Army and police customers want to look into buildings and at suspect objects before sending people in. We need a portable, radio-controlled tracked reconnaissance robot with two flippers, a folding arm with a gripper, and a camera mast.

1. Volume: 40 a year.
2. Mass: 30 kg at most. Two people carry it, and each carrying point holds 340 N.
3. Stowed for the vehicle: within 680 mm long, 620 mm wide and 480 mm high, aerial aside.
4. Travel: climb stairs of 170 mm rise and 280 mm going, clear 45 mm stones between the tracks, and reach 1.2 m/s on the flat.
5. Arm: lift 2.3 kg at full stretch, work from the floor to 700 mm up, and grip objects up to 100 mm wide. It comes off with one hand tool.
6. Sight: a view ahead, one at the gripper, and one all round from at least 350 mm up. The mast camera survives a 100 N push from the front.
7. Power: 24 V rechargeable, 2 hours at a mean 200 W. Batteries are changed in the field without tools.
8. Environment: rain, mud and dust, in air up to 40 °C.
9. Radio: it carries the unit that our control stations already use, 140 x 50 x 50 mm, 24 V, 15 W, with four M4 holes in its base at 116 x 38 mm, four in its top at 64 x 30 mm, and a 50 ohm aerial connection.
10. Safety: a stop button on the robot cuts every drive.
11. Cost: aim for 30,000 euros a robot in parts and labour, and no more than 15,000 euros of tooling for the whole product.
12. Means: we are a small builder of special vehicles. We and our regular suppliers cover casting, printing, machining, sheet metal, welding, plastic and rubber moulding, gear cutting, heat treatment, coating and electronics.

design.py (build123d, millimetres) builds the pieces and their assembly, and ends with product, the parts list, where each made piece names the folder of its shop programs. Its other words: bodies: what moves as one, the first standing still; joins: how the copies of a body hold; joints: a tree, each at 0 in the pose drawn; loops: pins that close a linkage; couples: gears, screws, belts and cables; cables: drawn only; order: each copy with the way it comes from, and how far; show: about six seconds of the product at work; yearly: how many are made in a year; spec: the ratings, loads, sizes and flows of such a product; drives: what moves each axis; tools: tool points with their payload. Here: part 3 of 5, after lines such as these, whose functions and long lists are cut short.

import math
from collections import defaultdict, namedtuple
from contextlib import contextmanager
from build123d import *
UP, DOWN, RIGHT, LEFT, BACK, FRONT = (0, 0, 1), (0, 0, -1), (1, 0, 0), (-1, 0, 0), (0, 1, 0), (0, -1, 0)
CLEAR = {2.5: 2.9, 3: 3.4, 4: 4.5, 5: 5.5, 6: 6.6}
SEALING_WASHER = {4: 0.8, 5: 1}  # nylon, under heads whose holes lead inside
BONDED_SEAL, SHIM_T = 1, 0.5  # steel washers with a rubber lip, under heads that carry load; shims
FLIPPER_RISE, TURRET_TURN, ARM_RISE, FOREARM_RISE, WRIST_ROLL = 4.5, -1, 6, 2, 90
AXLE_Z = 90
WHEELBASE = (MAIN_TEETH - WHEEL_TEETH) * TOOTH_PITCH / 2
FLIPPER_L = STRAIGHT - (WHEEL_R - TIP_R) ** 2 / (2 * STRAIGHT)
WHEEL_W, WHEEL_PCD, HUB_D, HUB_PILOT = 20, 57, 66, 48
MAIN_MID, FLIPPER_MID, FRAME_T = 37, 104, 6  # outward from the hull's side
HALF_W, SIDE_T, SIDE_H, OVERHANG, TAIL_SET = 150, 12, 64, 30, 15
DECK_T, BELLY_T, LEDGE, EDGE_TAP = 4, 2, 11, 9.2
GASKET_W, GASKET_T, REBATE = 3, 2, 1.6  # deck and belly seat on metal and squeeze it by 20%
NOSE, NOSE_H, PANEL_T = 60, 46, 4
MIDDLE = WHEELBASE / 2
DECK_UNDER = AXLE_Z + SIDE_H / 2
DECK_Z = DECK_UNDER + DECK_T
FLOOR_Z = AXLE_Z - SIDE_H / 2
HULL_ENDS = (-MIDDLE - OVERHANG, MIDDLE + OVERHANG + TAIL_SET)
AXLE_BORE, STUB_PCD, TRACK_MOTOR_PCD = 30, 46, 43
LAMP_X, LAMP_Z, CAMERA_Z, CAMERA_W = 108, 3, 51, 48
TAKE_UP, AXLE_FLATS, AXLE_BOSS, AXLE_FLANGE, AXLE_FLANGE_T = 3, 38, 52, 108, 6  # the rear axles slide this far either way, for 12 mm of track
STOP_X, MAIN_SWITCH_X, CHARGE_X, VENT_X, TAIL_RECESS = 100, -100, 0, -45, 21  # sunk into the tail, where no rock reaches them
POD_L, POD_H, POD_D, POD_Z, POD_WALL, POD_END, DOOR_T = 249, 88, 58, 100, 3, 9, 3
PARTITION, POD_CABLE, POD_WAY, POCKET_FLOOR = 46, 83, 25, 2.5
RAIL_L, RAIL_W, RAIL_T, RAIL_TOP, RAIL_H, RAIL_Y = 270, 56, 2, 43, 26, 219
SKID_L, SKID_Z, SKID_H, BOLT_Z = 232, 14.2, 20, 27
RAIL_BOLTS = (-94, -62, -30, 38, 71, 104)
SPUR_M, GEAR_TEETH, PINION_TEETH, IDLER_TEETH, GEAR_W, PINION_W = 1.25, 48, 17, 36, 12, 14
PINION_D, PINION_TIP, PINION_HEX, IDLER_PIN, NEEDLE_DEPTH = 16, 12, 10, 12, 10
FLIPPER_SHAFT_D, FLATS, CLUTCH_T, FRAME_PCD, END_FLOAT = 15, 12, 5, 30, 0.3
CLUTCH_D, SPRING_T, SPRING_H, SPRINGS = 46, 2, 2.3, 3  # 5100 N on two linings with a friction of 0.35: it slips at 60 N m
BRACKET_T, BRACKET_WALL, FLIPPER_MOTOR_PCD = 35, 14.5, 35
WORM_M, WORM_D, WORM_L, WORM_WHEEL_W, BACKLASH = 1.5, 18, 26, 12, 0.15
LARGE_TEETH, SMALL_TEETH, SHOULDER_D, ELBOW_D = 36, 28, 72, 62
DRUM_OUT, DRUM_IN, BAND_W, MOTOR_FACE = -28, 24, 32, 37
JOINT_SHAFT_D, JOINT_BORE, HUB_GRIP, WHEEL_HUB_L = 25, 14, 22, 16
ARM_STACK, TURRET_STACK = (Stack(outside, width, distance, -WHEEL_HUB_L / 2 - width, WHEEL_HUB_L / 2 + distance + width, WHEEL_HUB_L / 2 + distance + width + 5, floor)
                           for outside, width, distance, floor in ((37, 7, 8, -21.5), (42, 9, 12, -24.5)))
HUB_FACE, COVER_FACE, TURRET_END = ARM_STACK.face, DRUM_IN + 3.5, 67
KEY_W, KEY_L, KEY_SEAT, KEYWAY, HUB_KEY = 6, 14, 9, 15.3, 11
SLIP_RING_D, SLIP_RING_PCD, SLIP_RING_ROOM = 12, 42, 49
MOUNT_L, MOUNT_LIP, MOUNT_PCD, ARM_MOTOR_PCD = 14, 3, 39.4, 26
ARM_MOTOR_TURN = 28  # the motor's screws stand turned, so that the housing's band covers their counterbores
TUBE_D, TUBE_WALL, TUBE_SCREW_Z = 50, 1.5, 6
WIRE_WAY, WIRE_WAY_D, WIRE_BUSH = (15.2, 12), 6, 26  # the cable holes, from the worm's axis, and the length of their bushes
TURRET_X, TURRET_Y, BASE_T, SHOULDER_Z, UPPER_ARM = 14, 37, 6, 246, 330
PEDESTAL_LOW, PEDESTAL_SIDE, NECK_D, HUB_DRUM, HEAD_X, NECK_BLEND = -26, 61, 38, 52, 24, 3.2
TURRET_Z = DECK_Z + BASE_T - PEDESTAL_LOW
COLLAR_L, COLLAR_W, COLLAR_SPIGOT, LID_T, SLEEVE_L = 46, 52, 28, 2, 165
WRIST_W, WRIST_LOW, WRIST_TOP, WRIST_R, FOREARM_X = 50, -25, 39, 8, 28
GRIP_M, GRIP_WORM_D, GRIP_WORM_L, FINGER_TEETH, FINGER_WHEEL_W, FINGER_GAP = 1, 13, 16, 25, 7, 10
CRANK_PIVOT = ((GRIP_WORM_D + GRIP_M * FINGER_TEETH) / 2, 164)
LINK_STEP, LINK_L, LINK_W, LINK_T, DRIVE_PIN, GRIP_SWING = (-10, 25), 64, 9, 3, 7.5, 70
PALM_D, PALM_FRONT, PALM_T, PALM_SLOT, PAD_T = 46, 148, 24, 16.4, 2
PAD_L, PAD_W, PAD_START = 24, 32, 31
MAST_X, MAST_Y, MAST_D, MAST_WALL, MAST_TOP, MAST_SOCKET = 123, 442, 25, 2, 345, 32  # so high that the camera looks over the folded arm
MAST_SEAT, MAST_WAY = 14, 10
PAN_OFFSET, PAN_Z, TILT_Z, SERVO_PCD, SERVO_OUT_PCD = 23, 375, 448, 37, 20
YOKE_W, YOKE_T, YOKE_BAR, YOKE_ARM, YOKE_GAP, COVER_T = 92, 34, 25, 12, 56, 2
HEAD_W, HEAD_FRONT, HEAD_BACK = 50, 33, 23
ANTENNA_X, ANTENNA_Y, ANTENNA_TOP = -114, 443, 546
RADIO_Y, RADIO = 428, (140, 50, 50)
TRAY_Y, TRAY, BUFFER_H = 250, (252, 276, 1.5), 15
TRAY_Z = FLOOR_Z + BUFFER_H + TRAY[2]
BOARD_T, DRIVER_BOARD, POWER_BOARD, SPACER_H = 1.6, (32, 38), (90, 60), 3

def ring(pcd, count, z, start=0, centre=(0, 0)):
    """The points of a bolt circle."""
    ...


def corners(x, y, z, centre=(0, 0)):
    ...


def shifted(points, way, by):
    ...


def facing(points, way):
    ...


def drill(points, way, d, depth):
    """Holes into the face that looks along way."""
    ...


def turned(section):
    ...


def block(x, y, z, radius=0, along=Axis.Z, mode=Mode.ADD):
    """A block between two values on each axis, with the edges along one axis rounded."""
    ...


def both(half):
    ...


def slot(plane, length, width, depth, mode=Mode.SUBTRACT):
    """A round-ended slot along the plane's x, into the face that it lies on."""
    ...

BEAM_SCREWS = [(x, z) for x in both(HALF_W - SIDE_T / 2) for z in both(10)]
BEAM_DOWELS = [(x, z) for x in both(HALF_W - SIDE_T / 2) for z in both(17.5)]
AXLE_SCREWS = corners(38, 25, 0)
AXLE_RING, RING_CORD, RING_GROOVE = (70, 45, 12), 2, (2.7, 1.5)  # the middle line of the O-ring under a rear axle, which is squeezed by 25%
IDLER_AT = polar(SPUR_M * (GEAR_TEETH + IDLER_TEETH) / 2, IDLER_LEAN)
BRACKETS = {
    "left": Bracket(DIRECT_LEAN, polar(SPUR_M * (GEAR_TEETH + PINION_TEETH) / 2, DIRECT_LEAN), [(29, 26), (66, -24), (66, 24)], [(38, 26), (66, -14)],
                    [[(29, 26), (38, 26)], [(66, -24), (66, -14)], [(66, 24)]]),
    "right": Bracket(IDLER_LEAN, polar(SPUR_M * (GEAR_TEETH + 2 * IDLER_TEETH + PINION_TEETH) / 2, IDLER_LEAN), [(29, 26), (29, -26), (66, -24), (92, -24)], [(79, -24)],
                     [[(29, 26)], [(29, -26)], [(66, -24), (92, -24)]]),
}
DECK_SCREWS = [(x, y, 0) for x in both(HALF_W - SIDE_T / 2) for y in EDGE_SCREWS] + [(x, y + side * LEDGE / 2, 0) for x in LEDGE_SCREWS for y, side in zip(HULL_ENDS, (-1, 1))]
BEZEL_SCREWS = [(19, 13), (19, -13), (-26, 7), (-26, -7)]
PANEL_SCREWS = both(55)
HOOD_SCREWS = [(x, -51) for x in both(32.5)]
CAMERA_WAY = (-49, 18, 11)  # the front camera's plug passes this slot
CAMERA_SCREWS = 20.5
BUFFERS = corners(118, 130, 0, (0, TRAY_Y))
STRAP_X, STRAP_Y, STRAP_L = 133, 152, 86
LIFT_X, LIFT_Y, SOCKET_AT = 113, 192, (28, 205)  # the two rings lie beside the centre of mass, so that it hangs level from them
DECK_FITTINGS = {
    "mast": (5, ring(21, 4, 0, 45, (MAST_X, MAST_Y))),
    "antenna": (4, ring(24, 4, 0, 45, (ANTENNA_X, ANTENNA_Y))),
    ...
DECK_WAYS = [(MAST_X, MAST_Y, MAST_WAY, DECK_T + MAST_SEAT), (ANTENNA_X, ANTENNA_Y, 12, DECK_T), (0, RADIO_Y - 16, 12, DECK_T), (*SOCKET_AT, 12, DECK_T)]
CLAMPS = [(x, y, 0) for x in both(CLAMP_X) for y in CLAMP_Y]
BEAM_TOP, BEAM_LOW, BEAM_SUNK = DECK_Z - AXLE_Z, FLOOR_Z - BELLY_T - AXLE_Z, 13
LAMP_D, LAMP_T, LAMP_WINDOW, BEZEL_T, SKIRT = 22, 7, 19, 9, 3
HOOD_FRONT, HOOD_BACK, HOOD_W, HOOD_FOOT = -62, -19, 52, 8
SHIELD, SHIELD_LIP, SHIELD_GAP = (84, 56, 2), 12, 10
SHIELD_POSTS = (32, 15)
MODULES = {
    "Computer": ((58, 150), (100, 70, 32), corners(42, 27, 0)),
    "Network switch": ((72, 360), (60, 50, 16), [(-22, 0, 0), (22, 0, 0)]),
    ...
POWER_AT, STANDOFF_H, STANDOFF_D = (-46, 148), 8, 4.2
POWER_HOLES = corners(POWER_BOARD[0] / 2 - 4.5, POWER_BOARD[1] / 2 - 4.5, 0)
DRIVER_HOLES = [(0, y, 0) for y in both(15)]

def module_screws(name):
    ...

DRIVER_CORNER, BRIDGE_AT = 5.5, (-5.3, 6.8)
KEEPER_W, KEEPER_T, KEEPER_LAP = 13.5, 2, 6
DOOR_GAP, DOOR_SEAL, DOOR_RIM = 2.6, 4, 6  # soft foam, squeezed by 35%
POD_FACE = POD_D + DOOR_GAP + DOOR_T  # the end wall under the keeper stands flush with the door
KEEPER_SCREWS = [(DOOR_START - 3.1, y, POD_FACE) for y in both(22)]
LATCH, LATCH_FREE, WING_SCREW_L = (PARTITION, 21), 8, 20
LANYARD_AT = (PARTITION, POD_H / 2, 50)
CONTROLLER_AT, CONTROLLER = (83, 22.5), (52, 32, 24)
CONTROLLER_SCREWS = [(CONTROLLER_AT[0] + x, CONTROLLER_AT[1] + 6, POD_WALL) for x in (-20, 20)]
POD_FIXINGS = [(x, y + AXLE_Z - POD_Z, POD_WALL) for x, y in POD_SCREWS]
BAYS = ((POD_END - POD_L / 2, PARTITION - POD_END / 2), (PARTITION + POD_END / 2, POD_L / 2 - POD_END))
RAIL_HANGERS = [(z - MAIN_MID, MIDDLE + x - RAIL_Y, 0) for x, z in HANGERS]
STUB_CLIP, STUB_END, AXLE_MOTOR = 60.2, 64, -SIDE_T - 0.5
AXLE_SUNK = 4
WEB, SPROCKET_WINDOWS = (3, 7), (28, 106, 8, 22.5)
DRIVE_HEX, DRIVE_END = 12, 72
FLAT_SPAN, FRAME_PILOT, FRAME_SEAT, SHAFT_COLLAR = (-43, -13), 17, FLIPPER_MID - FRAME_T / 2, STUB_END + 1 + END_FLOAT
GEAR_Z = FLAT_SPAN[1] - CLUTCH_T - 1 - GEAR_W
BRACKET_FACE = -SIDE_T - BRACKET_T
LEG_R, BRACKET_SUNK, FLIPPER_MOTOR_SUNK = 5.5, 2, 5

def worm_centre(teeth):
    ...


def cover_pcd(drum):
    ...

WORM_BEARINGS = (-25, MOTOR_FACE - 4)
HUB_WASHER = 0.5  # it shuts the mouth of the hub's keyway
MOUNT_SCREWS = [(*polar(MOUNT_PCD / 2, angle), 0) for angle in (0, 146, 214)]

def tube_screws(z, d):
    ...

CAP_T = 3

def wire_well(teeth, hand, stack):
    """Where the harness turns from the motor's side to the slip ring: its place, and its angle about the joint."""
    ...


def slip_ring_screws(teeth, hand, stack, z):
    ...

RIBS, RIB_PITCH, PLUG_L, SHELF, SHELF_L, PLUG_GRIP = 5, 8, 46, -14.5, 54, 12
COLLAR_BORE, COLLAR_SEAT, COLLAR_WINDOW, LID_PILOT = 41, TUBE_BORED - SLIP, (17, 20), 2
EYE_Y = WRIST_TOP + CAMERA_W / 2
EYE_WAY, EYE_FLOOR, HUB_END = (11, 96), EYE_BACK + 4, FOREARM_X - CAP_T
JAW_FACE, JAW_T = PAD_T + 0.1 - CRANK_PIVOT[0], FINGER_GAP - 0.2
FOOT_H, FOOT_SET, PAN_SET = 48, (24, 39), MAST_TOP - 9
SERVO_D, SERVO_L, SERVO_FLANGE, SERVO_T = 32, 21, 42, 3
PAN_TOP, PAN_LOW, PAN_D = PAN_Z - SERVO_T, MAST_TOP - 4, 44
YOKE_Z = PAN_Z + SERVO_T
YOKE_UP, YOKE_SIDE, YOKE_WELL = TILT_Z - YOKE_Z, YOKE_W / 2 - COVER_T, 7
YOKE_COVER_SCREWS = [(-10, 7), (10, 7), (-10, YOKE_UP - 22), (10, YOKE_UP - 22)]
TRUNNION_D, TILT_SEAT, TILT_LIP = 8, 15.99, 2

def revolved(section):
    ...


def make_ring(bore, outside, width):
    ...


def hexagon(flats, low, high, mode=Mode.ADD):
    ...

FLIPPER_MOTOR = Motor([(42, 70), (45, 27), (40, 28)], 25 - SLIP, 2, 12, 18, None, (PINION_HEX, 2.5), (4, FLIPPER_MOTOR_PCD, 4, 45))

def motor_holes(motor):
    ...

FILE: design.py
def make_needle_cup(bore, outside, width, needle, _, wall):
    with BuildPart() as cup:
        Cylinder(outside / 2, width)
        fillet(cup.edges().filter_by(GeomType.CIRCLE), 0.8 * wall)  # drawn and rolled over
        Cylinder(outside / 2 - wall, width - 2 * wall, mode=Mode.SUBTRACT)
        Cylinder(bore / 2 + 0.2 * needle, width, mode=Mode.SUBTRACT)  # the lips keep the cage in
    return Pos(0, 0, width / 2) * cup.part


def make_needles(bore, _, width, needle, count, wall):
    middle, room = (bore + needle) / 2, width - 2 * wall
    with BuildPart() as needles:
        Cylinder(middle + 0.25 * needle, room - 0.2)  # the cage
        Cylinder(middle - 0.2 * needle, room, mode=Mode.SUBTRACT)
        with PolarLocations(middle, count):
            Cylinder(needle / 2 - 0.01, room - 0.4 * needle - 0.6)
    return Pos(0, 0, width / 2) * needles.part


def make_axle_ring():
    """It lies on its groove's floor, and is drawn round."""
    length, height, radius = AXLE_RING
    with BuildPart() as cord:
        with BuildSketch(Plane.XY.offset(RING_CORD / 2 - RING_GROOVE[1]), mode=Mode.PRIVATE) as middle:
            RectangleRounded(length, height, radius)
        path = middle.sketch.wire()
        with BuildSketch(Plane(path @ 0, z_dir=path % 0)):
            Circle(RING_CORD / 2)
        sweep(path=path)
    return cord.part


SLIP_RING_L, SLIP_RING_MOUTH, SLIP_RING_EAR, ROTOR_L = 26, 4, 1, 8


def make_slip_ring():
    """It hangs in the hollow shaft by its two ears, which seat on z = 0; its leads leave from a recess."""
    with BuildPart() as stator:
        slot(Plane.XY, SLIP_RING_PCD + 4.5, SLIP_RING_D + 2, SLIP_RING_EAR, Mode.ADD)
        Cylinder(SLIP_RING_D / 2, SLIP_RING_L, align=(Align.CENTER, Align.CENTER, Align.MIN))
        drill([(0, 0, SLIP_RING_MOUTH)], UP, SLIP_RING_D - 1.5, SLIP_RING_MOUTH + SLIP_RING_EAR)
        drill(ring(SLIP_RING_PCD, 2, 0), UP, CLEAR[2.5], SLIP_RING_EAR)
    return stator.part


def make_slip_ring_rotor():
    return revolved([(0, SLIP_RING_L + 0.1), (JOINT_BORE - 0.1, SLIP_RING_L + 0.1), (JOINT_BORE - 0.1, SLIP_RING_L + ROTOR_L, 0.5), (0, SLIP_RING_L + ROTOR_L)])


SERVO_OUT, SERVO_HUB, SERVO_BORE = 26, 6, 10


def make_servo():
    """Its flange lies from z = 0 to the face that the output stands on."""
    with BuildPart() as servo:
        turned([(SERVO_BORE, -SERVO_L), (SERVO_D, -SERVO_L, 0.5), (SERVO_D, 0), (SERVO_FLANGE, 0), (SERVO_FLANGE, SERVO_T, 0.3), (SERVO_OUT + 0.1, SERVO_T),
                (SERVO_OUT + 0.1, SERVO_T - SERVO_HUB - 0.1), (SERVO_BORE, SERVO_T - SERVO_HUB - 0.1)])
        drill(ring(SERVO_PCD, 4, SERVO_T, 45), UP, CLEAR[2.5], SERVO_T)
    return servo.part


SERVO_HOLES = (ring(SERVO_OUT_PCD, 4, 2 * SERVO_T, 45), UP, 2.5, 7)


def make_servo_output():
    with BuildPart() as output:
        turned([(SERVO_BORE, SERVO_T - SERVO_HUB), (SERVO_OUT, SERVO_T - SERVO_HUB), (SERVO_OUT, 2 * SERVO_T, 0.3), (SERVO_BORE, 2 * SERVO_T)])
        drill(*SERVO_HOLES)
    return output.part


CAMERA_T, CAMERA_BACK, WINDOW_D = 3, 14, 22


def make_camera():
    with BuildPart() as camera:
        block(both(CAMERA_W / 2), both(CAMERA_W / 2), (0, CAMERA_T), 3)
        turned([(0, -CAMERA_BACK), (32, -CAMERA_BACK, 1), (32, CAMERA_T + 2.5, 0.8), (WINDOW_D + 4, CAMERA_T + 2.5), (WINDOW_D, CAMERA_T + 1), (WINDOW_D, CAMERA_T), (0, CAMERA_T)])
        drill([(0, 0, CAMERA_T + 3)], UP, WINDOW_D, 5)
        drill([(0, 0, 1)], UP, 10, 5)
        drill(corners(CAMERA_SCREWS, CAMERA_SCREWS, CAMERA_T), UP, CLEAR[2.5], CAMERA_T)
    return camera.part


def make_camera_window():
    return revolved([(0, 1), (WINDOW_D, 1), (WINDOW_D, CAMERA_T + 0.5), (0, CAMERA_T + 0.5)])


def make_lamp():
    return revolved([(0, 0), (LAMP_D, 0, 0.3), (LAMP_D, LAMP_T), (LAMP_WINDOW - 2, LAMP_T), (6, 2), (4, 2), (3, 3.5), (0, 4)])


def make_box(size, holes, radius=2):
    """A boxed unit with the holes for its screws."""
    with BuildPart() as unit:
        block(both(size[0] / 2), both(size[1] / 2), (0, size[2]), radius)
        chamfer(unit.edges().group_by(Axis.Z)[-1], 1)
        for hole in holes:
            drill(*hole)
    return unit.part


BATTERY, CONTROLLER_SEAT, BATTERY_PAD = (149.5, 81, 54), 5.5, (46, 20, 10)  # the battery squeezes its pad by 25%, with 37 N
LINER_T = 1
RADIO_HOLES = [(corners(58, 19, 0), DOWN, 4, 8), (corners(*SHIELD_POSTS, RADIO[2]), UP, 4, 8)]
CONTROLLER_HOLES = [([(x - CONTROLLER_AT[0], y - CONTROLLER_AT[1], CONTROLLER[2]) for x, y, _ in CONTROLLER_SCREWS], UP, d, depth) for d, depth in ((CLEAR[2.5], CONTROLLER[2]), (5.5, CONTROLLER[2] - CONTROLLER_SEAT))]
BUFFER_HOLES = [([(0, 0, 0)], DOWN, 4, 4), ([(0, 0, BUFFER_H)], UP, 4, 4)]
EYE_HOLES, SOCKET_HOLES = ([(x, 0, 0) for x in both(7)], DOWN, 4, 7.5), ([(0, y, 0) for y in both(24)], DOWN, 4, 7.5)
ANTENNA_HOLES = (ring(24, 4, 0, 45), DOWN, 4, 8)
SPRING_FOOT, SPRING_TOP, COILS, ANTENNA_SEAT, FERRULE_L = 38, 76, 5, 113, 42


def module_holes(name):
    return MODULES[name][2], DOWN, 3, 6


def make_battery_pad():
    """Ramped towards the door."""
    with BuildPart() as pad:
        block(both(BATTERY_PAD[0] / 2), both(BATTERY_PAD[1] / 2), (0, BATTERY_PAD[2]))
        chamfer(pad.edges().group_by(Axis.Z)[-1].group_by(Axis.X)[-1], 5)
    return pad.part


THERMAL_PAD = (8, 2 * BRIDGE_AT[1] + 8)


def make_thermal_pad():
    """Under the two bridges of a joint driver."""
    with BuildPart() as pad:
        block(both(THERMAL_PAD[0] / 2), both(THERMAL_PAD[1] / 2), (0, SPACER_H))
    return pad.part


def make_liner():
    with BuildPart() as liner:
        block((BAYS[0][0] + 0.5, BAYS[0][1] - 0.5), both(BATTERY[1] / 2), (0, LINER_T), 9)
    return liner.part


def make_cable_bush(d, length):
    """For a hole of d; it is about 3% over that, and as much under what it grips."""
    wall, tight = (1, 0.4) if d > 10 else (0.5, 0.2)
    return make_ring(d - 2 * wall - tight, d + tight, length)


def make_slot_bush():
    """It is split, and goes round the cable once the plug has passed."""
    _, length, width = CAMERA_WAY
    with BuildPart() as lining:
        with BuildSketch():
            SlotOverall(length + 0.4, width + 0.4)
            SlotOverall(length - 2, width - 2, mode=Mode.SUBTRACT)
        extrude(amount=-4)
    return lining.part


def make_grommet():
    """Its groove takes the pod's floor and the side plate together."""
    grip, bore, flange = POD_WALL + POCKET_FLOOR, POD_WAY - 6, POD_WAY + 6
    return revolved([(bore, -grip - 2, 0.6), (flange, -grip - 2, 0.8), (flange, -grip), (POD_WAY, -grip), (POD_WAY, 0), (flange, 0), (flange, 2, 0.8), (bore, 2, 0.6)])


def make_buffer():
    with BuildPart() as buffer:
        turned([(0, 0), (15, 0), (15, BUFFER_H), (0, BUFFER_H)])
        for hole in BUFFER_HOLES:
            drill(*hole)
    return buffer.part


def make_lifting_eye():
    """Its ring lies folded back."""
    with BuildPart() as eye:
        block(both(12), both(7), (0, 22), 3)
        with Locations(Pos(0, 0, 17) * Rot(28, 0, 0) * Pos(0, 21, 0)):
            Torus(21, 2)
        drill(*EYE_HOLES)
    return eye.part


PLUG_OUTLET = (24, 20)


def make_deck_socket():
    """With its angled plug, which parts the arm from the hull."""
    with BuildPart() as socket:
        block(both(11), both(30), (0, 9), 4)
        turned([(0, 9), (18, 9), (18, 14), (21, 14), (21, 26, 1.5), (0, 26)])
        with Locations(*facing([(0, 0, PLUG_OUTLET[1])], BACK)):
            Cylinder(5.5, PLUG_OUTLET[0], align=(Align.CENTER, Align.CENTER, Align.MIN))
        drill(*SOCKET_HOLES)
    return socket.part


def make_antenna_mount():
    step = (SPRING_TOP - SPRING_FOOT) / COILS
    with BuildPart() as mount:
        turned([(0, 0), (36, 0), (36, SPRING_FOOT, 1), (34, SPRING_FOOT + 1), (34, SPRING_TOP), (38, SPRING_TOP + 2), (38, ANTENNA_SEAT, 2), (10, ANTENNA_SEAT), (10, ANTENNA_SEAT - 10), (0, ANTENNA_SEAT - 10)])
        for k in range(COILS):
            low = SPRING_FOOT + k * step + 1
            turned([(30, low), (47, low, 1.8), (47, low + step - 2, 1.8), (30, low + step - 2)])
        drill(*ANTENNA_HOLES)
    return mount.part


def make_antenna_ferrule():
    return revolved([(0, -8), (10, -8, 0.8), (10, 0), (16, 0), (16, 12, 0.6), (14, 12), (14, FERRULE_L), (0, FERRULE_L)])


def make_antenna_sleeve():
    return revolved([(0, FERRULE_L), (19, FERRULE_L, 1), (19, FERRULE_L + 70), (0, FERRULE_L + 70)])


def make_antenna_rod():
    top = ANTENNA_TOP - DECK_Z - ANTENNA_SEAT
    return revolved([(0, FERRULE_L + 70), (18, FERRULE_L + 70), (18, top - 16), (19, top - 16), (19, top, 1), (0, top)])


def make_panel_part(thread, depth, head):
    """A switch, socket or vent for a round hole; head is its outline in front of the panel."""
    return revolved([(0, -depth), (thread - 2, -depth), (thread - 2, -10), (thread, -10, 0.5), (thread, 0), *head, (0, head[-1][1])])

STOP_HEAD, SWITCH_HEAD = [(20, 0), (20, 5), (14, 5), (14, 9), (30, 9, 1), (30, 16), (22, 20)], [(22, 0), (22, 3, 0.5), (15, 3), (15, 7, 1)]
CHARGE_HEAD, VENT_HEAD = [(21, 0), (21, 12, 1)], [(17, 0), (17, 6, 1.5)]


def make_gland():
    with BuildPart() as gland:
        hexagon(15, 0, 3.5)
        turned([(0, -8), (12, -8), (12, 5.5), (16.7, 5.5), (16.7, 16), (12, 22), (0, 22)])
        drill([(0, 0, 22)], UP, 6.5, 30)
    return gland.part


# ---------------------------------------------------------------- Where every copy stands, in the order of assembly
# Screws in tapped holes take a medium thread locker, which also seals them; the bought fittings, cameras and lamps have face gaskets of their own;
# flanges, covers and tube ends get a film of non-setting sealant, which carries no load; none of these is drawn
# Tracks, wheels and fingers have no guards, since the robot is worked from a distance; the stop button is on the tail.

PLACES, BODIES, JOINS, STEPS = defaultdict(list), {"hull": []}, [], [[]]
JOINTS, COUPLES, LOOPS, DRIVES = [], [], [], []
HERE = Location()


def frame(origin, x, z):
    return Location(Plane(origin, x_dir=x, z_dir=z))


def up(z):
    return Pos(0, 0, z)


def down(z):
    return frame((0, 0, z), RIGHT, DOWN)


def spot(base, point=(0, 0, 0)):
    return [round(v, 4) for v in (base * Pos(point)).position]


def heading(base, way=UP):
    return [round(v, 5) for v in Vector(spot(base, Vector(way) * 1000)) / 1000 - base.position / 1000]


def step(names, base, way, travel, **words):
    STEPS[-1].append({"put": list(names), "from": heading(base, way), "travel": travel, **words})


def put(body, name, base, places=HERE, way=UP, travel=150, **words):
    """Copies at places in the frame base, brought in from way; a unit names its parts and their bodies in tuples."""
    names = []
    for place in [places] if isinstance(places, Location) else places:
        for part, carrier in zip(*(x if isinstance(x, tuple) else (x,) * 3 for x in (name, body))) if isinstance(name, tuple) else [(name, body)]:
            PLACES[part].append(base * place)
            names.append(f"{part}-{len(PLACES[part])}")
            BODIES.setdefault(carrier, []).append(names[-1])
    step(names, base, way, travel, **words)
    return names


def screws(body, kind, size, length, base, points, way=UP):
    return put(body, f"{kind} screw M{size}x{length}", base, facing(points, way), way, length + 8)


def join(how, names, other):
    JOINS.extend([name, other[0], how] for name in names)


def bush(body, host, base, d, length, way=UP):
    """A silicone sleeve that lines a cable's hole, from z = 0 upward."""
    join("press", put(body, f"Cable bush {d}x{length}", base, way=way), host)


def bearing(name, outer, inner, base, place, way=UP):
    return put((outer, inner), (f"{name} outer ring", f"{name} inner ring"), base, place, way)


def needle_bearing(name, outer, inner, base, place, way=UP):
    """Returns its cup."""
    return put((outer, inner), (f"{name} bearing cup", f"{name} bearing needles"), base, place, way)[:1]


def sealed_screws(body, kind, size, length, base, points, way=UP):
    """A bonded seal lies under each head."""
    put(body, f"Bonded seal M{size}", base, facing(points, way), way)
    screws(body, kind, size, length, base, shifted(points, way, BONDED_SEAL), way)


def meshing(spin, teeth, mate_teeth, lean):
    """How a gear stands whose centre lies at the angle lean from its mate, which stands turned by spin."""
    return lean + 180 + (180 + (lean - spin) * mate_teeth) / teeth


@contextmanager
def group(name, base, way=UP, travel=300, **words):
    """What is built aside, and then brought in from way."""
    STEPS.append([])
    yield
    steps = STEPS.pop()
    STEPS[-1].append({"group": name, "steps": steps})
    step([f"@{name}"], base, way, travel, **words)


def hinge(name, on, base, way=UP, moves=None, **words):
    JOINTS.append({"name": name, "type": "hinge", "on": on, "moves": moves or name, "at": spot(base), "axis": heading(base, way), **words})


def drive(joint, motor, rated, peak, speed, **words):
    DRIVES.append({"joint": joint, "by": motor, "rated": rated, "peak": peak, "speed": speed, **words})


def gearmotor(name, body, shaft_body, base, spin=0):
    """It comes in from behind; its shaft stands turned by spin."""
    names = put((body, shaft_body), (name, f"{name} shaft"), base, way=DOWN)
    PLACES[f"{name} shaft"][-1] *= Rot(0, 0, spin)
    return names


def camera(body, base):
    put(body, ("Camera", "Camera window"), base)
    screws(body, "Button", 2.5, 8, base, corners(CAMERA_SCREWS, CAMERA_SCREWS, CAMERA_T))


def driver(body, base, host, bosses=False):
    """Its bridges lie on a thermal pad, which sticks to the host's metal."""
    join("glue", put(body, "Thermal pad", base, Pos(BRIDGE_AT[0], 0)), host)
    if not bosses:
        put(body, "Board spacer", base, facing(DRIVER_HOLES, UP))
    put(body, "Joint driver", base, up(SPACER_H))
    screws(body, "Button", 2.5, 5 if bosses else 8, base, shifted(DRIVER_HOLES, UP, SPACER_H + BOARD_T))


def side_frame(side, y=0):
    return frame((side * HALF_W, y, AXLE_Z), BACK, (side, 0, 0))


def pod_frame(side):
    return frame((side * HALF_W, MIDDLE, POD_Z), (0, side, 0), (side, 0, 0))


def sprocket(body, base, place, way=UP):
    with group(f"sprocket {len(PLACES['Sprocket']) + 1}", base, way, 150):
        wheel = put(body, "Sprocket", base, place)
        join("press", put(body, "Compression limiter", base * place, facing(ring(WHEEL_PCD, 4, WEB[0]), UP)), wheel)
    return wheel


def rear_axle(base, wheel):
    put("hull", "Axle O-ring", base)
    axle = put("hull", "Rear axle", base)
    put("hull", "Washer M5", base, facing(shifted(AXLE_SCREWS, UP, AXLE_FLANGE_T), UP))
    screws("hull", "Cap", 5, 14, base, shifted(AXLE_SCREWS, UP, AXLE_FLANGE_T + 1))
    motor = gearmotor("Track motor", "hull", wheel, base * up(AXLE_MOTOR))
    sealed_screws("hull", "Button", 5, 25, base, ring(TRACK_MOTOR_PCD, 4, AXLE_FLANGE_T - AXLE_SUNK, 45))
    put(wheel, "Drive shaft", base)
    drive(wheel, motor, 8, 20, 1020, brake=True)
    return axle


def main_wheel(wheel, base, stub):
    """Its bearings are tight in the hub, which turns under the load, and slide on the axle."""
    join("press", put("hull", "Flipper seal", base, up(STUB_END - 3.2)), stub)
    with group(wheel, base):
        hub = put(wheel, "Wheel hub", base)
        rings = [bearing("Wheel bearing", wheel, "hull", base, up(z), way) for z, way in ((14, DOWN), (53, UP))]
        join("press", [outer for outer, _ in rings] + put(wheel, "Hub seal", base, up(7), DOWN), hub)
        inner = sprocket(wheel, base, down(21 + WEB[0]), DOWN)
        screws(wheel, "Button", 4, 12, base, ring(WHEEL_PCD, 4, 21 + WEB[0] - WEB[1]), DOWN)
    join("snap", put("hull", "Circlip 30", base, up(STUB_CLIP)), stub)
    hinge(wheel, "hull", base * up(MAIN_MID), (0, 0, round(heading(base)[0])))
    return inner


def pod_and_rail(side):
    base, x = pod_frame(side), side * (HALF_W + MAIN_MID)
    pod = put("hull", "Pod", base)
    screws("hull", "Countersunk", 4, 12, base, POD_FIXINGS)
    put("hull", "Grommet", base, Pos(POD_CABLE, AXLE_Z - POD_Z, POD_WALL))
    put("hull", "Motor controller", base, Pos(*CONTROLLER_AT, POD_WALL))
    screws("hull", "Cap", 2.5, 8, base, shifted(CONTROLLER_SCREWS, UP, CONTROLLER_SEAT))
    join("glue", put("hull", "Battery liner", base, up(POD_WALL)), pod)
    join("glue", put("hull", "Battery pad", base, frame((BAYS[0][0], 0, POD_D / 2), UP, RIGHT)), pod)
    put("hull", "Door keeper", base, up(POD_FACE))
    screws("hull", "Button", 3, 8, base, shifted(KEEPER_SCREWS, UP, KEEPER_T))
    put("hull", "Battery", base, Pos(BAYS[0][1] - BATTERY[0] / 2, 0, POD_WALL + LINER_T))
    with group(f"door {side}", base, RIGHT, 8):
        door = put("hull", "Pod door", base, up(POD_D + DOOR_GAP))
        join("glue", put("hull", "Door gasket", base, up(POD_D + DOOR_GAP - DOOR_SEAL), DOWN), door)
    STEPS[-1][-1] = {"put": STEPS[-1][-1]["put"], "path": [heading(base, (KEEPER_LAP + 1, 0, 0)), heading(base, (0, 0, 100))]}
    put("hull", "Sealing washer M5", base, Pos(*LATCH, POD_FACE))
    put("hull", "Wing screw", base, Pos(*LATCH, POD_FACE + SEALING_WASHER[5]))
    screws("hull", "Button", 3, 6, base, [LANYARD_AT], BACK)
    rail = Pos(x, RAIL_Y, RAIL_TOP)
    put("hull", "Rail spacer", rail, facing(RAIL_HANGERS, UP), DOWN)
    put("hull", "Rail", rail, way=DOWN)
    screws("hull", "Button", 5, 25, rail, shifted(RAIL_HANGERS, DOWN, RAIL_T), DOWN)
    put("hull", "Skid", Pos(x, RAIL_Y, SKID_Z), way=DOWN)
    bolts = [(side * RAIL_W / 2, y, BOLT_Z - RAIL_TOP) for y in RAIL_BOLTS]
    screws("hull", "Cap", 5, 65, rail, bolts, (side, 0, 0))
    put("hull", "Lock nut M5", rail, facing(shifted(bolts, (-side, 0, 0), RAIL_W), (-side, 0, 0)), (-side, 0, 0), 15)


def fit_track(body, kind, base):
    with group(f"{kind} track {len(PLACES[f'{kind} track']) + 1}", base):
        cord = put(body, f"{kind} track cord", base)
        belt = put(body, f"{kind} track", base, in_place="poured")
    STEPS[-1][-1]["in_place"] = "wound"
    join("overmould", belt, cord)
    return belt


def flipper_frame(side):
    return side_frame(side) * Rot(0, 0, 180 - side * FLIPPER_RISE)


def flipper_drive(side, hand, plate, gear):
    """Gearmotor, pinion and, on the right, an idler; returns the motor."""
    front, (lean, at, fixings, dowels, _) = side_frame(side), BRACKETS[hand]
    wall, body = front * up(BRACKET_FACE), f"{hand} pinion"
    leads, mate, mate_spin, mate_teeth = f"{hand} flipper", gear, 0, GEAR_TEETH
    join("press", put("hull", "Dowel 4x12", front, facing([(*p, 7 - SIDE_T) for p in dowels], DOWN), DOWN) + needle_bearing("Small needle", "hull", body, front, Pos(*at, -SIDE_T), DOWN), plate)
    if hand == "right":
        pin, mate_spin = front * Pos(*IDLER_AT), meshing(0, IDLER_TEETH, GEAR_TEETH, lean)
        join("press", put("hull", "Idler pin", pin, down(NEEDLE_DEPTH - SIDE_T), DOWN), plate)
        with group("idler gear", pin, DOWN, 60):
            mate = put("idler gear", "Flipper idler", pin, Rot(0, 0, mate_spin))
            join("press", needle_bearing("Small needle", "idler gear", "hull", pin, up(GEAR_Z + (GEAR_W - NEEDLE_DEPTH) / 2)), mate)
        hinge("idler gear", "hull", pin * up(GEAR_Z + GEAR_W / 2), (0, 0, side))
        COUPLES.append({"follows": "idler gear", "drive": leads, "ratio": -GEAR_TEETH / IDLER_TEETH, "between": mate + gear})
        leads, mate_teeth = "idler gear", IDLER_TEETH
    face, spin = wall * Pos(*at) * Rot(0, 0, lean), meshing(mate_spin, PINION_TEETH, mate_teeth, lean)
    with group(f"{hand} flipper drive", wall, DOWN, 60):
        bracket = put("hull", f"{hand.capitalize()} bracket", wall)
        join("press", needle_bearing("Pinion", "hull", body, face, up(BRACKET_WALL - 12)), bracket)
        motor = gearmotor("Flipper motor", "hull", body, face, spin - lean)
        screws("hull", "Cap", 4, 16, face, shifted(motor_holes(FLIPPER_MOTOR)[0], UP, BRACKET_WALL - FLIPPER_MOTOR_SUNK))
        pinion = put(body, "Flipper pinion", front, Pos(*at) * Rot(0, 0, spin))
    screws("hull", "Cap", 4, 40, wall, [(x, y, BRACKET_SUNK) for x, y in fixings], DOWN)
    hinge(body, "hull", face * up(BRACKET_WALL), (0, 0, side))
    COUPLES.append({"follows": body, "drive": leads, "ratio": -mate_teeth / PINION_TEETH, "between": pinion + mate})
    return motor


def flipper(side, hand, plate, front_sprocket):
    front, arm, body = side_frame(side), flipper_frame(side), f"{hand} flipper"
    outside = FLIPPER_MID + FRAME_T / 2
    with group(body, front):
        shaft = put(body, "Flipper shaft", arm)
        put(body, "Outer thrust washer", arm, up(SHAFT_COLLAR - 1), DOWN)
        put(body, "Flipper frame", arm, up(outside - FRAME_T))
        screws(body, "Countersunk", 5, 14, arm, ring(FRAME_PCD, 4, outside, 45))
        tips, axle = [], arm * Pos(FLIPPER_L, 0, FLIPPER_MID)
        for name, base in ((f"{hand} inner tip", axle * down(-FRAME_T / 2)), (f"{hand} outer tip", axle * up(FRAME_T / 2))):
            with group(name, base):
                tips.append(put(name, "Tip wheel", base, up(2)))
                outer, inner = bearing("Tip bearing", name, body, base, up(6))
                join("press", [outer], tips[-1])
                join("press", [inner], put(body, "Tip spindle", base, way=DOWN))
            put(body, "Washer M6", base, up(14))
            hinge(name, body, base * up(10), (0, 0, round(heading(base)[0])))
        screws(body, "Cap", 6, 45, axle, [(0, 0, -FRAME_T / 2 - 15.6)], DOWN)
        put(body, "Lock nut M6", axle, up(FRAME_T / 2 + 15.6))
        idler = f"{hand} idler"
        with group(idler, front):
            hub = put(idler, "Idler hub", front)
            rings = [bearing("Idler bearing", idler, body, front, up(112), DOWN)]
            put(body, "Distance ring", front, up(117))
            rings.append(bearing("Idler bearing", idler, body, front, up(121)))
            join("press", [outer for outer, _ in rings], hub)
        put(body, "Large washer M6", front, up(126))
        screws(body, "Button", 6, 10, front, [(0, 0, 127.6)])
    put(body, "Inner thrust washer", arm, down(-SIDE_T), DOWN)
    z, clutch = FLAT_SPAN[1], {}
    for name, thickness in (("Clutch plate", CLUTCH_T), ("Clutch lining", 1), ("Flipper gear", GEAR_W), ("Clutch lining", 1), ("Clutch plate", CLUTCH_T)):
        clutch[name] = put(body, name, front if name == "Flipper gear" else arm, down(z), DOWN, 60)
        z -= thickness
    for k in range(SPRINGS):  # in series, so that 0.2 mm of wear costs only 15% of the torque
        put(body, "Disc spring", arm, up(z - SPRING_H) if k % 2 else down(z), DOWN, 60)
        z -= SPRING_H
    put(body, "Washer M12", arm, down(z), DOWN, 60)
    put(body, "Lock nut M12", arm, down(z - 2.5), DOWN, 60)
    motor = flipper_drive(side, hand, plate, clutch["Flipper gear"])
    belt = fit_track(body, "Flipper", arm * up(FLIPPER_MID))
    outer_sprocket = sprocket(idler, front, down(122 + WEB[1]))
    screws(idler, "Button", 4, 10, front, ring(WHEEL_PCD, 4, 126))
    hinge(body, "hull", front * up(30), (0, 0, side))
    hinge(idler, body, front * up(119), (0, 0, side))
    for follows, wheel, leads, driving in ((f"{hand} inner tip", tips[0], f"{hand} front wheel", front_sprocket), (f"{hand} outer tip", tips[1], f"{hand} front wheel", front_sprocket), (idler, outer_sprocket, f"{hand} outer tip", tips[1])):
        COUPLES.append({"follows": follows, "drive": leads, "between": wheel + driving, "belt": belt[0]})
    drive(body, motor, 40, 60, 30, brake=True)  # the clutch sets the peak
    return shaft


def running_gear(side, hand):
    front, rear = side_frame(side), side_frame(side, WHEELBASE)
    driven, idle, body = f"{hand} rear wheel", f"{hand} front wheel", f"{hand} flipper"
    plate = put("hull", "Side plate", front, Pos(MIDDLE, 0, -SIDE_T))
    rear_sprocket = main_wheel(driven, rear, rear_axle(rear, driven))
    encoder = put(("hull", body), ("Flipper encoder", "Flipper encoder hub"), front, up(0.5 - SIDE_T))
    join("glue", encoder[:1], plate)
    stub = put("hull", "Stub axle", front)
    screws("hull", "Countersunk", 5, 16, front, ring(STUB_PCD, 4, 5, 45))
    for z in (0, 48):
        join("press", needle_bearing("Needle", "hull", body, front, up(z)), stub)
    front_sprocket = main_wheel(idle, front, stub)
    pod_and_rail(side)
    belt = fit_track("hull", "Main", front * up(MAIN_MID))
    outer_sprockets = sprocket(idle, front, up(53 - WEB[0])) + sprocket(driven, rear, up(53 - WEB[0]))
    put(driven, "Drive cap", rear)
    screws(driven, "Button", 4, 18, rear, ring(WHEEL_PCD, 4, 63))
    put(driven, "Large washer M6", rear, up(DRIVE_END))
    screws(driven, "Button", 6, 10, rear, [(0, 0, DRIVE_END + 1.6)])
    put(idle, "Wheel coupler", front)
    inner_sprocket = sprocket(idle, front, up(82 - WEB[0]))
    screws(idle, "Button", 4, 40, front, ring(WHEEL_PCD, 4, 86))
    for pair in (front_sprocket + rear_sprocket, outer_sprockets):
        COUPLES.append({"follows": idle, "drive": driven, "between": pair, "belt": belt[0]})
    join("glue", encoder[1:], flipper(side, hand, plate, inner_sprocket))
    for way, end in zip((LEFT, RIGHT), HULL_ENDS):
        join("press", put("hull", "Dowel 4x12", front, facing(shifted([(MIDDLE + end, y, -SIDE_T / 2) for x, y in BEAM_DOWELS if x > 0], way, -6), way), way), plate)


NOSE_AT, TAIL_AT = Pos(0, 0, AXLE_Z), Pos(0, WHEELBASE + TAIL_SET, AXLE_Z) * Rot(0, 0, 180)
PANEL_AT, TAIL_FACE = (base * frame((0, sunk - NOSE, 0), RIGHT, FRONT) for base, sunk in ((NOSE_AT, 0), (TAIL_AT, TAIL_RECESS)))
TAIL_PARTS = {"Stop button": STOP_X, "Main switch": MAIN_SWITCH_X, "Charge socket": CHARGE_X, "Pressure vent": VENT_X}
TRAY_AT, UNDER_DECK, ON_DECK = up(TRAY_Z), up(DECK_UNDER), up(DECK_Z)
POWER_FACE = TRAY_AT * Pos(*POWER_AT, STANDOFF_H - TRAY[2])


def hull():
    with group("left side", HERE, RIGHT):
        running_gear(1, "left")
    with group("right side", HERE, LEFT):
        running_gear(-1, "right")
    nose = put("hull", "Nose beam", NOSE_AT, way=FRONT)
    with group("tail", TAIL_AT, FRONT):
        put("hull", "Tail beam", TAIL_AT)
        for name, x in TAIL_PARTS.items():
            put("hull", name, TAIL_FACE, Pos(x, 0))
            put("hull", "Panel nut M12" if x == VENT_X else "Panel nut M16", TAIL_FACE, Pos(x, 0) * down(-3), DOWN)
    for base in (NOSE_AT, TAIL_AT):
        screws("hull", "Cap", 4, 25, base, [(x, BEAM_SUNK - NOSE, z) for x, z in BEAM_SCREWS], FRONT)
    # These draw the rear axles back, each with 260 N for a track's tension; the axle's four screws, reached through the sprockets' windows, then lock it
    sealed_screws("hull", "Cap", 4, 45, TAIL_AT, [(x, BEAM_SUNK - NOSE, 0) for x in both(HALF_W - SIDE_T / 2)], FRONT)
    put("hull", "Nose panel", PANEL_AT)
    screws("hull", "Button", 4, 10, PANEL_AT, [(x, LAMP_Z, PANEL_T) for x in PANEL_SCREWS])
    screws("hull", "Button", 3, 10, PANEL_AT, [(x, y, PANEL_T) for x, y in BEAM_DOWELS])
    for x, turn in ((LAMP_X, 0), (-LAMP_X, 180)):
        base = PANEL_AT * Pos(x, LAMP_Z, PANEL_T) * Rot(0, 0, turn)
        bush("hull", nose, base * up(-9), 10, 9)
        put("hull", "Lamp", base)
        put("hull", "Lamp bezel", base)
        screws("hull", "Button", 3, 20, base, [(u, v, BEZEL_T) for u, v in BEZEL_SCREWS])
    belly, squeeze = frame((0, MIDDLE, FLOOR_Z), LEFT, DOWN), (GASKET_T + REBATE) / 2
    with group("belly", belly, travel=150):
        plate = put("hull", "Belly plate", belly)
        join("glue", put("hull", "Hull gasket", belly, up(-squeeze), DOWN), plate)
    screws("hull", "Button", 4, 10, belly, shifted(DECK_SCREWS, UP, BELLY_T))
    put("hull", "Buffer", up(FLOOR_Z), facing(BUFFERS, UP))
    put("hull", "Sealing washer M4", up(FLOOR_Z - BELLY_T), facing(BUFFERS, DOWN), DOWN)
    screws("hull", "Button", 4, 6, up(FLOOR_Z - BELLY_T - SEALING_WASHER[4]), BUFFERS, DOWN)
    with group("tray", HERE):
        tray = put("hull", "Tray", TRAY_AT, Pos(0, TRAY_Y, -TRAY[2]))
        join("press", put("hull", "Standoff", POWER_FACE, facing(shifted(POWER_HOLES, DOWN, STANDOFF_H), UP), DOWN), tray)
        put("hull", "Power board", POWER_FACE)
        screws("hull", "Button", 3, 6, POWER_FACE, shifted(POWER_HOLES, UP, BOARD_T))
        for name, (at, _, _) in MODULES.items():
            put("hull", name, TRAY_AT, Pos(*at))
            screws("hull", "Button", 3, 6, TRAY_AT, shifted(module_screws(name), DOWN, TRAY[2]), DOWN)
    screws("hull", "Button", 4, 5, TRAY_AT, BUFFERS)
    with group("deck", HERE):
        deck = put("hull", "Deck", UNDER_DECK, Pos(0, MIDDLE))
        join("glue", put("hull", "Hull gasket", UNDER_DECK, Pos(0, MIDDLE, -squeeze), DOWN), deck)
        join("press", put("hull", "Clinch nut", UNDER_DECK, facing(CLAMPS, DOWN), DOWN), deck)
        fittings = {"mast": ("Mast foot", [Pos(MAST_X, MAST_Y)]), "antenna": ("Antenna mount", [Pos(ANTENNA_X, ANTENNA_Y)]), "radio": ("Radio", [Pos(0, RADIO_Y)]),
                    "straps": ("Strap bar", [Pos(x, STRAP_Y) for x in both(STRAP_X)]), "socket": ("Deck socket", [Pos(*SOCKET_AT)]),
                    "eyes": ("Lifting eye", [Pos(x, LIFT_Y) for x in both(LIFT_X)])}
        for key, (size, points) in DECK_FITTINGS.items():
            put("hull", *fittings[key][:1], ON_DECK, fittings[key][1])
            if key in ("mast", "straps"):
                sealed_screws("hull", "Button", size, 12, UNDER_DECK, points, DOWN)
            else:
                screws("hull", "Button", size, 10, UNDER_DECK, points, DOWN)
        for x, y, d, length in DECK_WAYS:
            bush("hull", deck, UNDER_DECK * Pos(x, y), d, length, DOWN)
    screws("hull", "Countersunk", 4, 12, ON_DECK * Pos(0, MIDDLE), DECK_SCREWS)
    join("press", put("hull", "Slot bush", NOSE_AT, Pos(0, CAMERA_WAY[0], NOSE_H / 2)), nose)
    put("hull", "Camera hood", NOSE_AT)
    screws("hull", "Countersunk", 3, 12, NOSE_AT, [(x, y, NOSE_H / 2 + HOOD_FOOT) for x, y in HOOD_SCREWS])
    camera("hull", NOSE_AT * frame((0, HOOD_FRONT, CAMERA_Z), RIGHT, FRONT))
    roof = ON_DECK * Pos(0, RADIO_Y, RADIO[2])
    put("hull", "Shield spacer", roof, facing(corners(*SHIELD_POSTS, 0), UP))
    put("hull", "Sun shield", roof, up(SHIELD_GAP))
    screws("hull", "Button", 4, 18, roof, corners(*SHIELD_POSTS, SHIELD_GAP + SHIELD[2]))
    put("hull", ("Antenna ferrule", "Antenna sleeve", "Antenna rod"), ON_DECK, Pos(ANTENNA_X, ANTENNA_Y, ANTENNA_SEAT))


POST_AT = Pos(MAST_X, MAST_Y)
PAN_AT = POST_AT * Pos(PAN_OFFSET, 0, PAN_TOP)
YOKE_AT = POST_AT * Pos(PAN_OFFSET, 0, YOKE_Z)
TILT_AT = YOKE_AT * up(YOKE_UP)
TILT_SERVO = TILT_AT * frame((HEAD_W / 2 - SERVO_T, 0, 0), BACK, RIGHT)


def servo(name, body, output, base):
    unit = put((body, output), (name, f"{name} output"), base)
    screws(body, "Button", 2.5, 8, base, ring(SERVO_PCD, 4, SERVO_T, 45))
    return unit


def mast():
    post = put("hull", "Mast tube", POST_AT, up(DECK_Z + MAST_SEAT))
    screws("hull", "Set", 3, 3, POST_AT, [(0, MAST_D / 2 + 3, DECK_Z + z) for z in FOOT_SET], BACK)
    join("glue", put("hull", "Pan housing", POST_AT) + ["Mast foot-1"], post)  # epoxy; the set screws hold while it cures
    for way in (BACK, LEFT):
        screws("hull", "Set", 3, 3, POST_AT, shifted([(0, 0, PAN_SET)], way, MAST_D / 2 + 3), way)
    drive("pan", servo("Pan servo", "hull", "yoke", PAN_AT), 1, 2, 60)
    yoke = put("yoke", "Yoke", YOKE_AT)
    screws("yoke", "Countersunk", 2.5, 30, YOKE_AT, ring(SERVO_OUT_PCD, 4, YOKE_BAR, 45))
    with group("mast camera", TILT_AT):
        case = put("mast camera", "Mast camera case", TILT_AT)
        outer, inner = bearing("Tilt bearing", "mast camera", "yoke", TILT_AT * frame((TILT_LIP - HEAD_W / 2, 0, 0), BACK, RIGHT), HERE)
        join("press", [outer], case)
        drive("tilt", servo("Tilt servo", "mast camera", "yoke", TILT_SERVO), 1, 2, 60)
        camera("mast camera", TILT_AT * frame((0, -HEAD_FRONT, 0), RIGHT, FRONT))
    screws("yoke", "Cap", 2.5, 14, TILT_SERVO, ring(SERVO_OUT_PCD, 4, YOKE_SIDE - YOKE_WELL - HEAD_W / 2 + SERVO_T, 45))
    join("press", yoke + [inner], put("yoke", "Trunnion pin", TILT_AT, frame((-YOKE_SIDE, 0, 0), BACK, RIGHT), LEFT))
    for side in (-1, 1):
        base = YOKE_AT * frame((side * YOKE_SIDE, 0, 0), (0, side, 0), (side, 0, 0))
        put("yoke", "Yoke cover", base)
        screws("yoke", "Countersunk", 2.5, 6, base, [(x, y, COVER_T) for x, y in YOKE_COVER_SCREWS])
    hinge("pan", "hull", YOKE_AT, moves="yoke")
    hinge("tilt", "yoke", TILT_AT, LEFT, "mast camera", range=[-45, 90])


TURRET_AT = frame((TURRET_X, TURRET_Y, TURRET_Z), BACK, UP)
HEAD_AT = Pos(TURRET_X, TURRET_Y, SHOULDER_Z) * Rot(0, 0, TURRET_TURN)
SHOULDER_AT = HEAD_AT * frame((-HEAD_X - HUB_FACE, 0, 0), BACK, RIGHT) * Rot(0, 0, ARM_RISE)
ELBOW_AT = SHOULDER_AT * Pos(UPPER_ARM, worm_centre(SMALL_TEETH) - worm_centre(LARGE_TEETH)) * Rot(0, 0, 180)
FOLD = ARM_RISE + FOREARM_RISE
FOREARM_AT = ELBOW_AT * Rot(0, 0, -FOLD) * frame((0, 0, HUB_FACE + FOREARM_X), UP, RIGHT)
HAND_AT = FOREARM_AT * Rot(0, 0, WRIST_ROLL)


def worm_frame(base, teeth, hand):
    """z along the worm towards its motor, x towards the wheel."""
    return base * frame((0, hand * worm_centre(teeth), 0), (0, -hand, 0), RIGHT)


TURRET_WORM, SHOULDER_WORM, ELBOW_WORM = worm_frame(TURRET_AT, LARGE_TEETH, 1), worm_frame(SHOULDER_AT, LARGE_TEETH, -1), worm_frame(ELBOW_AT, SMALL_TEETH, 1)
TUBE_START = MOTOR_FACE + MOUNT_LIP
COLLAR_AT, PLUG_AT = SHOULDER_WORM * up(UPPER_ARM / 2), TURRET_WORM * up(TUBE_START + SLEEVE_L)
LID_AT = COLLAR_AT * frame((COLLAR_W / 2 - LID_T, 0, 0), BACK, RIGHT)
COLLAR_DRIVER = LID_AT * frame((0, 0, -LID_PILOT), LEFT, DOWN)
TURRET_DRIVER = PLUG_AT * frame((SHELF, 0, -(SHELF_L + PLUG_GRIP) / 2), BACK, RIGHT)
WRIST_DRIVER = FOREARM_AT * Pos(0, EYE_Y, EYE_FLOOR)


def key_at(z):
    return frame((KEY_SEAT, 0, z), UP, RIGHT)


def slip_ring_frame(base, teeth, hand, stack):
    return base * up(stack.floor) * Rot(0, 0, wire_well(teeth, hand, stack)[2] + 90)


def worm_joint(name, housing, case_body, shaft_body, base, size, hand, key_angle, ratio):
    """Wheel, worm, motor and slip ring go into the housing; key_angle is where the shaft's keys point.
    One shim under the shaft's low bearing and one over the worm's near bearing are picked, in steps of 0.02, to preload each pair by 0.02."""
    teeth, drum = {"Large": (LARGE_TEETH, SHOULDER_D), "Small": (SMALL_TEETH, ELBOW_D)}[size]
    kind, lid, stack = ("Turret", "Turret", TURRET_STACK) if name == "turret" else ("Joint", size, ARM_STACK)
    worm_body, along, keyed = f"{name} worm", worm_frame(base, teeth, hand), base * Rot(0, 0, key_angle)
    case = put(case_body, housing, base)
    put(case_body, f"{kind} shim", base, up(stack.low - SHIM_T))
    bearing("Worm bearing", case_body, worm_body, along, up(WORM_BEARINGS[0]))
    with group(f"{name} shaft", base):
        shaft = put(shaft_body, f"{kind} shaft", keyed)
        with group(f"{name} cover", base, DOWN):
            cover = put(case_body, f"{lid} cover", base, Rot(0, 0, 45 * hand - 45))
            high = bearing(f"{kind} bearing", case_body, shaft_body, base, up(stack.high - stack.width), DOWN)
            encoder = put((case_body, shaft_body), (f"{kind} encoder", f"{kind} encoder hub"), base, up(WHEEL_HUB_L / 2 + 0.5), DOWN)
            join("press", put(case_body, "Joint seal", base, up(stack.high + 0.3)) + high[:1], cover)
            join("glue", encoder[:1], cover)
        join("glue", encoder[1:], put(shaft_body, f"{kind} distance ring", base, up(WHEEL_HUB_L / 2), DOWN))
        put(shaft_body, "Key", keyed, key_at(0), RIGHT)
        wheel = put(shaft_body, f"{size} worm wheel", keyed, way=DOWN)
        low = bearing(f"{kind} bearing", case_body, shaft_body, base, up(stack.low), DOWN)
        join("press", [low[1], high[1]], shaft)
        join("snap", put(shaft_body, "Circlip 25", keyed, up(stack.low - 1.2), DOWN), shaft)
    screws(case_body, "Countersunk", 2.5, 8, base, ring(cover_pcd(drum), 4, COVER_FACE))
    put(shaft_body, "Hub washer", keyed, up(stack.face - HUB_WASHER))
    spin = hand * teeth * (key_angle - hand * 90)
    with group(worm_body, along, travel=70, lead=math.pi * WORM_M, at=spot(along)):
        worm = put(worm_body, "Worm", along, Rot(0, 0, spin))
        join("press", bearing("Worm bearing", case_body, worm_body, along, up(WORM_BEARINGS[1]))[1:], worm)
    with group(f"{name} motor", along):
        mount = put(case_body, "Motor mount", along, up(MOTOR_FACE))
        motor = gearmotor(f"{name.capitalize()} motor", case_body, worm_body, along * Rot(0, 0, ARM_MOTOR_TURN) * down(MOTOR_FACE + MOUNT_L), ARM_MOTOR_TURN - spin)
        screws(case_body, "Cap", 3, 14, along, ring(ARM_MOTOR_PCD, 4, MOTOR_FACE + 6, ARM_MOTOR_TURN), DOWN)
        put(case_body, "Worm shim", along, up(MOTOR_FACE + 2), DOWN)
    screws(case_body, "Cap", 4, 22, along, shifted(MOUNT_SCREWS, UP, MOTOR_FACE + MOUNT_L))
    for y in both(WIRE_WAY[1]):
        bush(case_body, mount, along * Pos(WIRE_WAY[0], y, MOTOR_FACE + MOUNT_L - WIRE_BUSH), WIRE_WAY_D, WIRE_BUSH)
    rotor = put((case_body, shaft_body), ("Slip ring", "Slip ring rotor"), slip_ring_frame(base, teeth, hand, stack), way=DOWN)[1:]
    join("glue", rotor, shaft)  # in soft silicone, which lets the rotor float
    screws(case_body, "Button", 2.5, 5, base, slip_ring_screws(teeth, hand, stack, stack.floor - SLIP_RING_EAR), DOWN)
    hinge(worm_body, case_body, along)
    COUPLES.append({"follows": worm_body, "drive": name, "ratio": ratio * teeth, "between": worm + wheel})
    return motor, shaft, keyed, mount


def fix_tube(body, base, z, length=6):
    for points, way in tube_screws(z, TUBE_D):
        screws(body, "Button", 3, length, base, points, way)


def cap(body, name, base, drum, start=0):
    put(body, name, base, Rot(0, 0, start))
    screws(body, "Countersunk", 2.5, 8, base, ring(cover_pcd(drum), 4, CAP_T, start))


def finger_frame(side):
    """On the crank's pivot: x outward, y along the finger."""
    return HAND_AT * frame((side * CRANK_PIVOT[0], 0, CRANK_PIVOT[1]), (side, 0, 0), (0, -side, 0))

def finger(side, name, palm, worm):
    base, crank, link, jaw = finger_frame(side), f"{name} crank", f"{name} link", f"{name} jaw"
    rear, low, high = base * Pos(*LINK_STEP), up(-FINGER_GAP / 2 - LINK_T), up(FINGER_GAP / 2)
    with group(f"{name} finger", base, RIGHT):
        cranks, links = put(crank, "Finger crank", base, low), put(link, "Finger link", rear, low)
        put(crank, "Finger washer", base, up(-FINGER_GAP / 2))
        with group(f"{name} wheel", base):
            put("hand", "Finger guard", HAND_AT, Rot(0, 0, 90 - 90 * side))
            wheel = put(crank, "Finger wheel", base, Rot(0, 0, 90 + 90 * side), LEFT)
        put(crank, "Finger washer", base, up(FINGER_WHEEL_W / 2))
        with group(jaw, base):
            steel = put(jaw, "Jaw", base, Pos(0, LINK_L))
            join("glue", put(jaw, "Jaw pad", base, frame((JAW_FACE, LINK_L + PAD_START + PAD_L / 2, 0), UP, LEFT), LEFT), steel)
        cranks += put(crank, "Finger crank", base, high)
        links += put(link, "Finger link", rear, high)
        join("press", cranks + wheel, put(crank, "Drive pin", base, Pos(0, DRIVE_PIN) * low))
        for body, pivot, bars in ((crank, base, cranks), (link, rear, links)):
            join("press", bars, put(body, "Jaw pin", pivot, Pos(0, LINK_L) * low))
    join("press", put("hand", "Pivot pin", base, [up(-PALM_T / 2), Pos(*LINK_STEP, -PALM_T / 2)]), palm)
    joint = "grip" if side > 0 else crank
    hinge(joint, "hand", base, DOWN, crank, **({"range": [0, GRIP_SWING]} if side > 0 else {}))
    hinge(link, "hand", rear, DOWN)
    hinge(jaw, crank, base * Pos(0, LINK_L))
    LOOPS.append({"between": [jaw, link], "at": spot(rear, (0, LINK_L, 0)), "axis": heading(base)})
    if side > 0:
        COUPLES.append({"follows": "grip worm", "drive": joint, "ratio": -FINGER_TEETH, "between": worm + wheel})
    else:
        COUPLES.append({"follows": joint, "drive": "grip worm", "ratio": -1 / FINGER_TEETH, "between": wheel + worm})
